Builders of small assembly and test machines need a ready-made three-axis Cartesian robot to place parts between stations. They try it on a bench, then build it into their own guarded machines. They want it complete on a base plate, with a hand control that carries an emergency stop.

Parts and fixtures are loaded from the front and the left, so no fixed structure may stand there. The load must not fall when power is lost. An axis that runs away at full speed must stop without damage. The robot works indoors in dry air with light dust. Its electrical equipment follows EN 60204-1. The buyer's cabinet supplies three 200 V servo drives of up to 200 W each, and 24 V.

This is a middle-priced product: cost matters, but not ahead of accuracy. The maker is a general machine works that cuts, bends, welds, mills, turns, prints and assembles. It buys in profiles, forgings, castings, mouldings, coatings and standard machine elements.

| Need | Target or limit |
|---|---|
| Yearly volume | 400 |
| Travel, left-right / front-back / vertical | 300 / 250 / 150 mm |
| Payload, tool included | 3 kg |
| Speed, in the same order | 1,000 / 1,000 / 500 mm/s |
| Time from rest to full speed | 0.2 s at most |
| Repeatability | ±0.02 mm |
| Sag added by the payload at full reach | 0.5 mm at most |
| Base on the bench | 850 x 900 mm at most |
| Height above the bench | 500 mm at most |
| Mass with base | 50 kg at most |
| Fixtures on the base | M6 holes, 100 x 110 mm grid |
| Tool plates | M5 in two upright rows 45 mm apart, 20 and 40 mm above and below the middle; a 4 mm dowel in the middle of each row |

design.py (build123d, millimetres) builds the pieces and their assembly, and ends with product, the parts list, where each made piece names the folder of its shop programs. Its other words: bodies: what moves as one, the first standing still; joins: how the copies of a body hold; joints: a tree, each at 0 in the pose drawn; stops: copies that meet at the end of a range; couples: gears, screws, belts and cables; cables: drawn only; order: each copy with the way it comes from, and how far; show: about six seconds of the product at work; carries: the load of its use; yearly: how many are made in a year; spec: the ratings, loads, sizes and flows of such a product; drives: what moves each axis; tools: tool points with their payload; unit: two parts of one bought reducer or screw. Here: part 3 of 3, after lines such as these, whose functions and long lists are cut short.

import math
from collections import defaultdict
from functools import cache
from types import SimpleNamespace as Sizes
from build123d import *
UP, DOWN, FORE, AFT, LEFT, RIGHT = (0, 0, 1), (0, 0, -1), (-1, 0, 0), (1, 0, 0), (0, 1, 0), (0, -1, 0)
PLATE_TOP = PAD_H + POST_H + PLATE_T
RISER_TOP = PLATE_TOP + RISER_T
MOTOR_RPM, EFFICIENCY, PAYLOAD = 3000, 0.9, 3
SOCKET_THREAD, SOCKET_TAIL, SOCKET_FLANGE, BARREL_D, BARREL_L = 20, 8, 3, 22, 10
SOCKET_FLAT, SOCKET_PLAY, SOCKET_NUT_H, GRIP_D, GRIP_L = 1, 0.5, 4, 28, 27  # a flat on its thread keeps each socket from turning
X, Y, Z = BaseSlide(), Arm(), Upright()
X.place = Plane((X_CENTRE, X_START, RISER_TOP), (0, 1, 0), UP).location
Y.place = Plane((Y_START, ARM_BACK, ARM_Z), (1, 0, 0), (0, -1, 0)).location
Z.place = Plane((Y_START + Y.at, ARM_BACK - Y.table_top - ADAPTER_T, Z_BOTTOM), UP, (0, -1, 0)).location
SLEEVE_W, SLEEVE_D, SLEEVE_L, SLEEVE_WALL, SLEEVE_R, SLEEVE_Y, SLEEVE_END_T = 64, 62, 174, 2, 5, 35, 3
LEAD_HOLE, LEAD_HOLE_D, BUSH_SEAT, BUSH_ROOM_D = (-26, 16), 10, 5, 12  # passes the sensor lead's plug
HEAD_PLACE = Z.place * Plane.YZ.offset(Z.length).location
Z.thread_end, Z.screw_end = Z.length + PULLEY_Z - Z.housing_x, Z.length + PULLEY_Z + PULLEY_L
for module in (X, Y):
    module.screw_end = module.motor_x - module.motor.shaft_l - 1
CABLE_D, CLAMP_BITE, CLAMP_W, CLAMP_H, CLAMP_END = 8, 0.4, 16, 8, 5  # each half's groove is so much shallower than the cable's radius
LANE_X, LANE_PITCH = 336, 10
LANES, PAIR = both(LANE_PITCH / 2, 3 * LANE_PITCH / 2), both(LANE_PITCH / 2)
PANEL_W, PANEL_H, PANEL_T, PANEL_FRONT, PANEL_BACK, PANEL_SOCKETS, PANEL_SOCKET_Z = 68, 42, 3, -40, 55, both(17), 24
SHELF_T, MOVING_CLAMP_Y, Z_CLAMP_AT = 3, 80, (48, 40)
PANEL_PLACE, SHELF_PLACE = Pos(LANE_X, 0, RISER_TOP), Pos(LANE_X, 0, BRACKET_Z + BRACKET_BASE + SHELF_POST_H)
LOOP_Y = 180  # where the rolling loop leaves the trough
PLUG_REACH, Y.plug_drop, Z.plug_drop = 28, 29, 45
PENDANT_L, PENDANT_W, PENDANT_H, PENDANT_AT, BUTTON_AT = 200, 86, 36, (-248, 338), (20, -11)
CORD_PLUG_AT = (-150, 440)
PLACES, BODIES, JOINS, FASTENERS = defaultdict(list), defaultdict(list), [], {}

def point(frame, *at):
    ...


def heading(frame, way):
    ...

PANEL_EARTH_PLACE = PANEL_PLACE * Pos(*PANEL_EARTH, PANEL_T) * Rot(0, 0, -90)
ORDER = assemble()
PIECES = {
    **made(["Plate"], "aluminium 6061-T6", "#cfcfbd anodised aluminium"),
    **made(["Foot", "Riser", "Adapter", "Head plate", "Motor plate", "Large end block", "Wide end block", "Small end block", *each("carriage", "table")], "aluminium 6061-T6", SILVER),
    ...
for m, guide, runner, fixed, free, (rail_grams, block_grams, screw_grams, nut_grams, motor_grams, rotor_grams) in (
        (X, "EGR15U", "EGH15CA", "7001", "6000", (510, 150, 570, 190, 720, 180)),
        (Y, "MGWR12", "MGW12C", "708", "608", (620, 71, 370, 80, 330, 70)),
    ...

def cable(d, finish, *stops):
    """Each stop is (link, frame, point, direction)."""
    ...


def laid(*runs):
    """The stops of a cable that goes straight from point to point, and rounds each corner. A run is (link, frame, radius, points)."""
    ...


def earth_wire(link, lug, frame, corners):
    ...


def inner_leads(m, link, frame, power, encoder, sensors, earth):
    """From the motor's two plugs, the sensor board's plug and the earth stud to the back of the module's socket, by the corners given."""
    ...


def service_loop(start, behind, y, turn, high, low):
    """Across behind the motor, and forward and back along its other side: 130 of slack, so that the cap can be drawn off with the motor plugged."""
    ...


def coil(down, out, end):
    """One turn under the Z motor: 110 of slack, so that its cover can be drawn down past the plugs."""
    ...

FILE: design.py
def outer_cable(m, k):
    """Cable k of a plug (0 power, 1 signals), through the clamps on the shelf and the rolling loop to its base socket."""
    world, side, stops = Location(), 2 * k - 1, []
    lane, high = LANE_X + sorted(LANES)[k + 2 * (m is Z)], SHELF_PLACE.position.Z + SHELF_T + CLAMP_H
    outlet = SOCKET_FLANGE + m.plug_drop + side * (CABLE_D + 0.6) / 2
    if m is Y:
        runs = [("X slider", m.socket_place, 30, [(PLUG_REACH + x, 0, outlet) for x in (0, 18 + 2 * side)]), ("X slider", world, 30, [(lane, 34 + 3 * side, high)])]
    else:
        stops = [("Y slider", m.socket_place, (PLUG_REACH, 0, outlet), AFT), *((link, world, tuple(Vector(at) + Vector(apart) * side), way) for link, at, way, apart in FREE_LOOP)]
        runs = [("X slider", world, 3 * CABLE_D, [(x, Z_CLAMP_AT[1] + PAIR[k], high) for x in (LANE_X + Z_CLAMP_AT[0] + CLAMP_W / 2, lane)])]
    floor, grip = RISER_TOP + PANEL_T, LANE_X + PANEL_SOCKETS[m is Z] + side * (CABLE_D + 1) / 2
    low, mouth = floor + CABLE_D / 2, PANEL_FRONT + PANEL_T + GRIP_L
    runs += [("X slider", world, 0, [(lane, MOVING_CLAMP_Y + CLAMP_W / 2, high)]),
             ("frame", world, ROLLING_R, [(lane, LOOP_Y + ROLLING_R, z) for z in (high, low)] + [(lane, 85, low), (lane, 56, floor + CLAMP_H)]),
             ("frame", world, 30, [(lane, 22, floor + CLAMP_H), *((grip, mouth + y, RISER_TOP + PANEL_SOCKET_Z) for y in (10, 0))])]
    return cable(CABLE_D, ("black rubber", "#ecebe4 plastic")[k], *stops, *laid(*runs))


ROLLING_R = 70  # the four moving cables are continuous-flex types, good for a radius of 60
# Z's free loop, each stop with half the way from the black cable to the white. It is 706 long, and needs 662 at the far end of the Y stroke.
FREE_LOOP = (("Y slider", (265, -142, 155), (1, 0.3, -0.18), (0, 0, -4.5)), ("X slider", (480, -63, 133), (1, 0.37, 0), (0, 0, -4.5)),
             ("X slider", (558, -8, 149), (0.47, 1, 0.48), (1, 1.5, -4.2)), ("X slider", (552, 49, 181), (-0.77, 1, 0.63), (1.5, 3, -3)),
             ("X slider", (480, 70, 205), (-1, -0.22, 0.1), (-1, 4.5, -1)), ("X slider", (432, 51, 206), (-1, -0.5, 0), (-2, 4.5, 0)))
Z_SOCKET = SOCKET_TAIL - SLEEVE_L - SLEEVE_END_T
# Supply, from the controller's cabinet through the three sockets (X in its motor cap, Y and Z on the socket panel); breaker and fuses are in the cabinet:
#   drives    200 V three-phase PWM from one servo drive an axis: X 1.9 A rated, 5.8 A peak; Y and Z 0.9 A, 2.8 A; 0.75 mm2 cores and 8 A contacts
#   earth     in the black cable beside U, V and W; from each socket to its motor's frame, and by a wire of its own to the module's earth stud;
#             further wires go to studs on the socket panel and on the end of the Z motor cover, whose screws bond the cover through toothed washers
#   24 V DC   brake output, 0.3 A to the Z brake, in the black cable
#   5 V DC    0.2 A from each drive to its encoder, with the serial pair, and 35 mA to each sensor board, in the white cable
# Each motor: power lead and encoder lead to its module's socket. Each sensor board: one five-core lead to the same socket, for three isolated inputs.
# At power-up Z homes first, upward; then Y and X home toward their motors.
# The pendant's stop button opens the cabinet's safety relay by the pendant's cord: both contactors drop, the drives lose power and the brake falls in.
CABLES = [
    *inner_leads(X, "frame", X.place, [*service_loop((35, 36), 580, -36.5, 514, 54, 22), (X.length, -36.5, 22)], [*service_loop((35, 46), 586, -43, 514, 54, 22), (X.length, -43, 22)],
                 [(409, X.board_y, 16.6), (420, -19, 12.5), (462, -19, 12.5), (490, -40, 12.5), (560, -40, 12.5), (574, -40, 16.5), (X.length, -40, 16.5)],
                 [(486, -52, 11.75), (486, -52, 29), (550, -52, 29), (572, -42, 29), (X.length, -42, 29)]),
    *inner_leads(Y, "X slider", Y.place, [*service_loop((25, 37), 571, -23.5, 508, 47, 15), (545, -23.5, 15), (574, 3.5, 19), (Y.length, 3.5, 19)],
                 [*service_loop((25, 47), 577, -29.5, 508, 47, 15), (548, -29.5, 15), (576, -3, 19), (Y.length, -3, 19)],
                 [(416, Y.board_y, 14.6), (430, -24, 10), (550, -24, 10), (562, -27, 10), (577, -6.5, 26), (Y.length, -6.5, 26)],
                 [(542, 28, 9.75), (530, 20, 9.75), (512, 20, 9.75), (512, 4, 9.75), (560, 10, 9.75), (576, 6, 25), (Y.length, 6, 25)]),
    *inner_leads(Z, "Y slider", HEAD_PLACE, coil(-73, -67, (-75, 39)), coil(-83, -89, (-82, 39)),
                 [(Z.board_y, 14.6, -44), (*LEAD_HOLE, -32), (*LEAD_HOLE, 26), (-64.5, 13, 26), (-58, 12, -140), (-71.5, 44.5, -161), (-71.5, 44.5, Z_SOCKET)],
                 [(-74, 9, 9.75), (-93, 17, 9.75), *coil(-93, -97, (-84, 44))]),
    earth_wire("Y slider", Z.lid_earth_place, HEAD_PLACE, [(-97, 54, -172.25), (-97, 54, -153), (-80, 49, -153), (-80, 49, Z_SOCKET)]),
    earth_wire("frame", PANEL_EARTH_PLACE, PANEL_PLACE, [(27, 7, 4.75), (17, -5, 15), (17, PANEL_FRONT + PANEL_T + GRIP_L, 15)]),
    *(outer_cable(m, k) for m in (Y, Z) for k in (0, 1)),
    cable(6, "grey plastic", ("frame", Pos(*PENDANT_AT, PLATE_TOP), (-PENDANT_L / 2 - 14, 0, PENDANT_H / 2), FORE), ("frame", Location(), (-410, 395, 30), (0, 1, -0.6)),
          ("frame", Location(), (-330, 440, 3), AFT), ("frame", Pos(*CORD_PLUG_AT), (0, 0, 7), AFT)),
]


def thrust(m, torque):
    return round(2 * math.pi * torque * EFFICIENCY / m.lead * 1000)


CHAIN = ((X, "frame"), (Y, "X slider"), (Z, "Y slider"))
product = {
    "name": "Cantilever Cartesian robot",
    "yearly": 400,
    "pieces": PIECES,
    "bodies": dict(BODIES),
    "joins": JOINS,
    # A slide's range runs from bumper to bumper; the limit sensors trip 1 beyond each end of the working stroke.
    "joints": [
        *({"name": m.name, "type": "slide", "on": link, "moves": f"{m.name} slider", "at": point(m.place, m.at, 0, m.deck), "axis": heading(m.place, AFT), "range": m.range} for m, link in CHAIN),
        *({"name": f"{m.name} screw", "type": "hinge", "on": link, "moves": f"{m.name} screw", "at": point(m.place, m.housing_x + m.bearings_end - m.drive.fixed[2], 0, m.axis),
           "axis": heading(m.place, AFT)} for m, link in CHAIN),
        {"name": "Z rotor", "type": "hinge", "on": "Y slider", "moves": "Z rotor", "at": point(Z.motor_place, 0, 0, 0), "axis": list(UP)}],
    "couples": [
        *({"follows": f"{m.name} screw", "drive": m.name, "ratio": -360 / m.lead, "between": [f"{m.name} ball screw-1", f"{m.name} ball nut-1"], "unit": True} for m, _ in CHAIN),
        {"follows": "Z rotor", "drive": "Z screw", "between": ["Motor pulley-1", "Screw pulley-1"], "belt": "Belt-1"}],
    "stops": [{"joint": m.name, "at": m.range[end], "between": [f"{m.name} carriage-1", f"{m.bumper.piece}-{3 - 2 * end}"]} for m, _ in CHAIN for end in (0, 1)],
    "drives": [{"joint": m.name, "by": [f"{m.name} motor-1", f"{m.name} rotor-1"], "rated": thrust(m, m.motor.torque), "peak": thrust(m, m.motor.peak),
                "speed": MOTOR_RPM * m.lead / 60, "brake": m is Z} for m, _ in CHAIN],
    "tools": [{"on": "Z table-1", "at": point(Z.place, Z.at, 0, Z.table_top), "payload_kg": PAYLOAD}],
    "cables": CABLES,
    "order": ORDER,
    "show": [{"move": {"X": -170, "Y": -200, "Z": 70}, "seconds": 1.2}, {"move": {"Z": -68}, "seconds": 0.6}, {"move": {"Z": 70}, "seconds": 0.6},
             {"move": {"X": 70, "Y": 90}, "seconds": 1.4}, {"move": {"Z": -68}, "seconds": 0.6}, {"move": {"Z": 70}, "seconds": 0.6}, {"move": {"X": 0, "Y": 0, "Z": 0}, "seconds": 1}],
    "carries": [{"on": ["Z table-1"], "newtons": 10 * PAYLOAD}],
    "spec": {"grams": 43000},
}
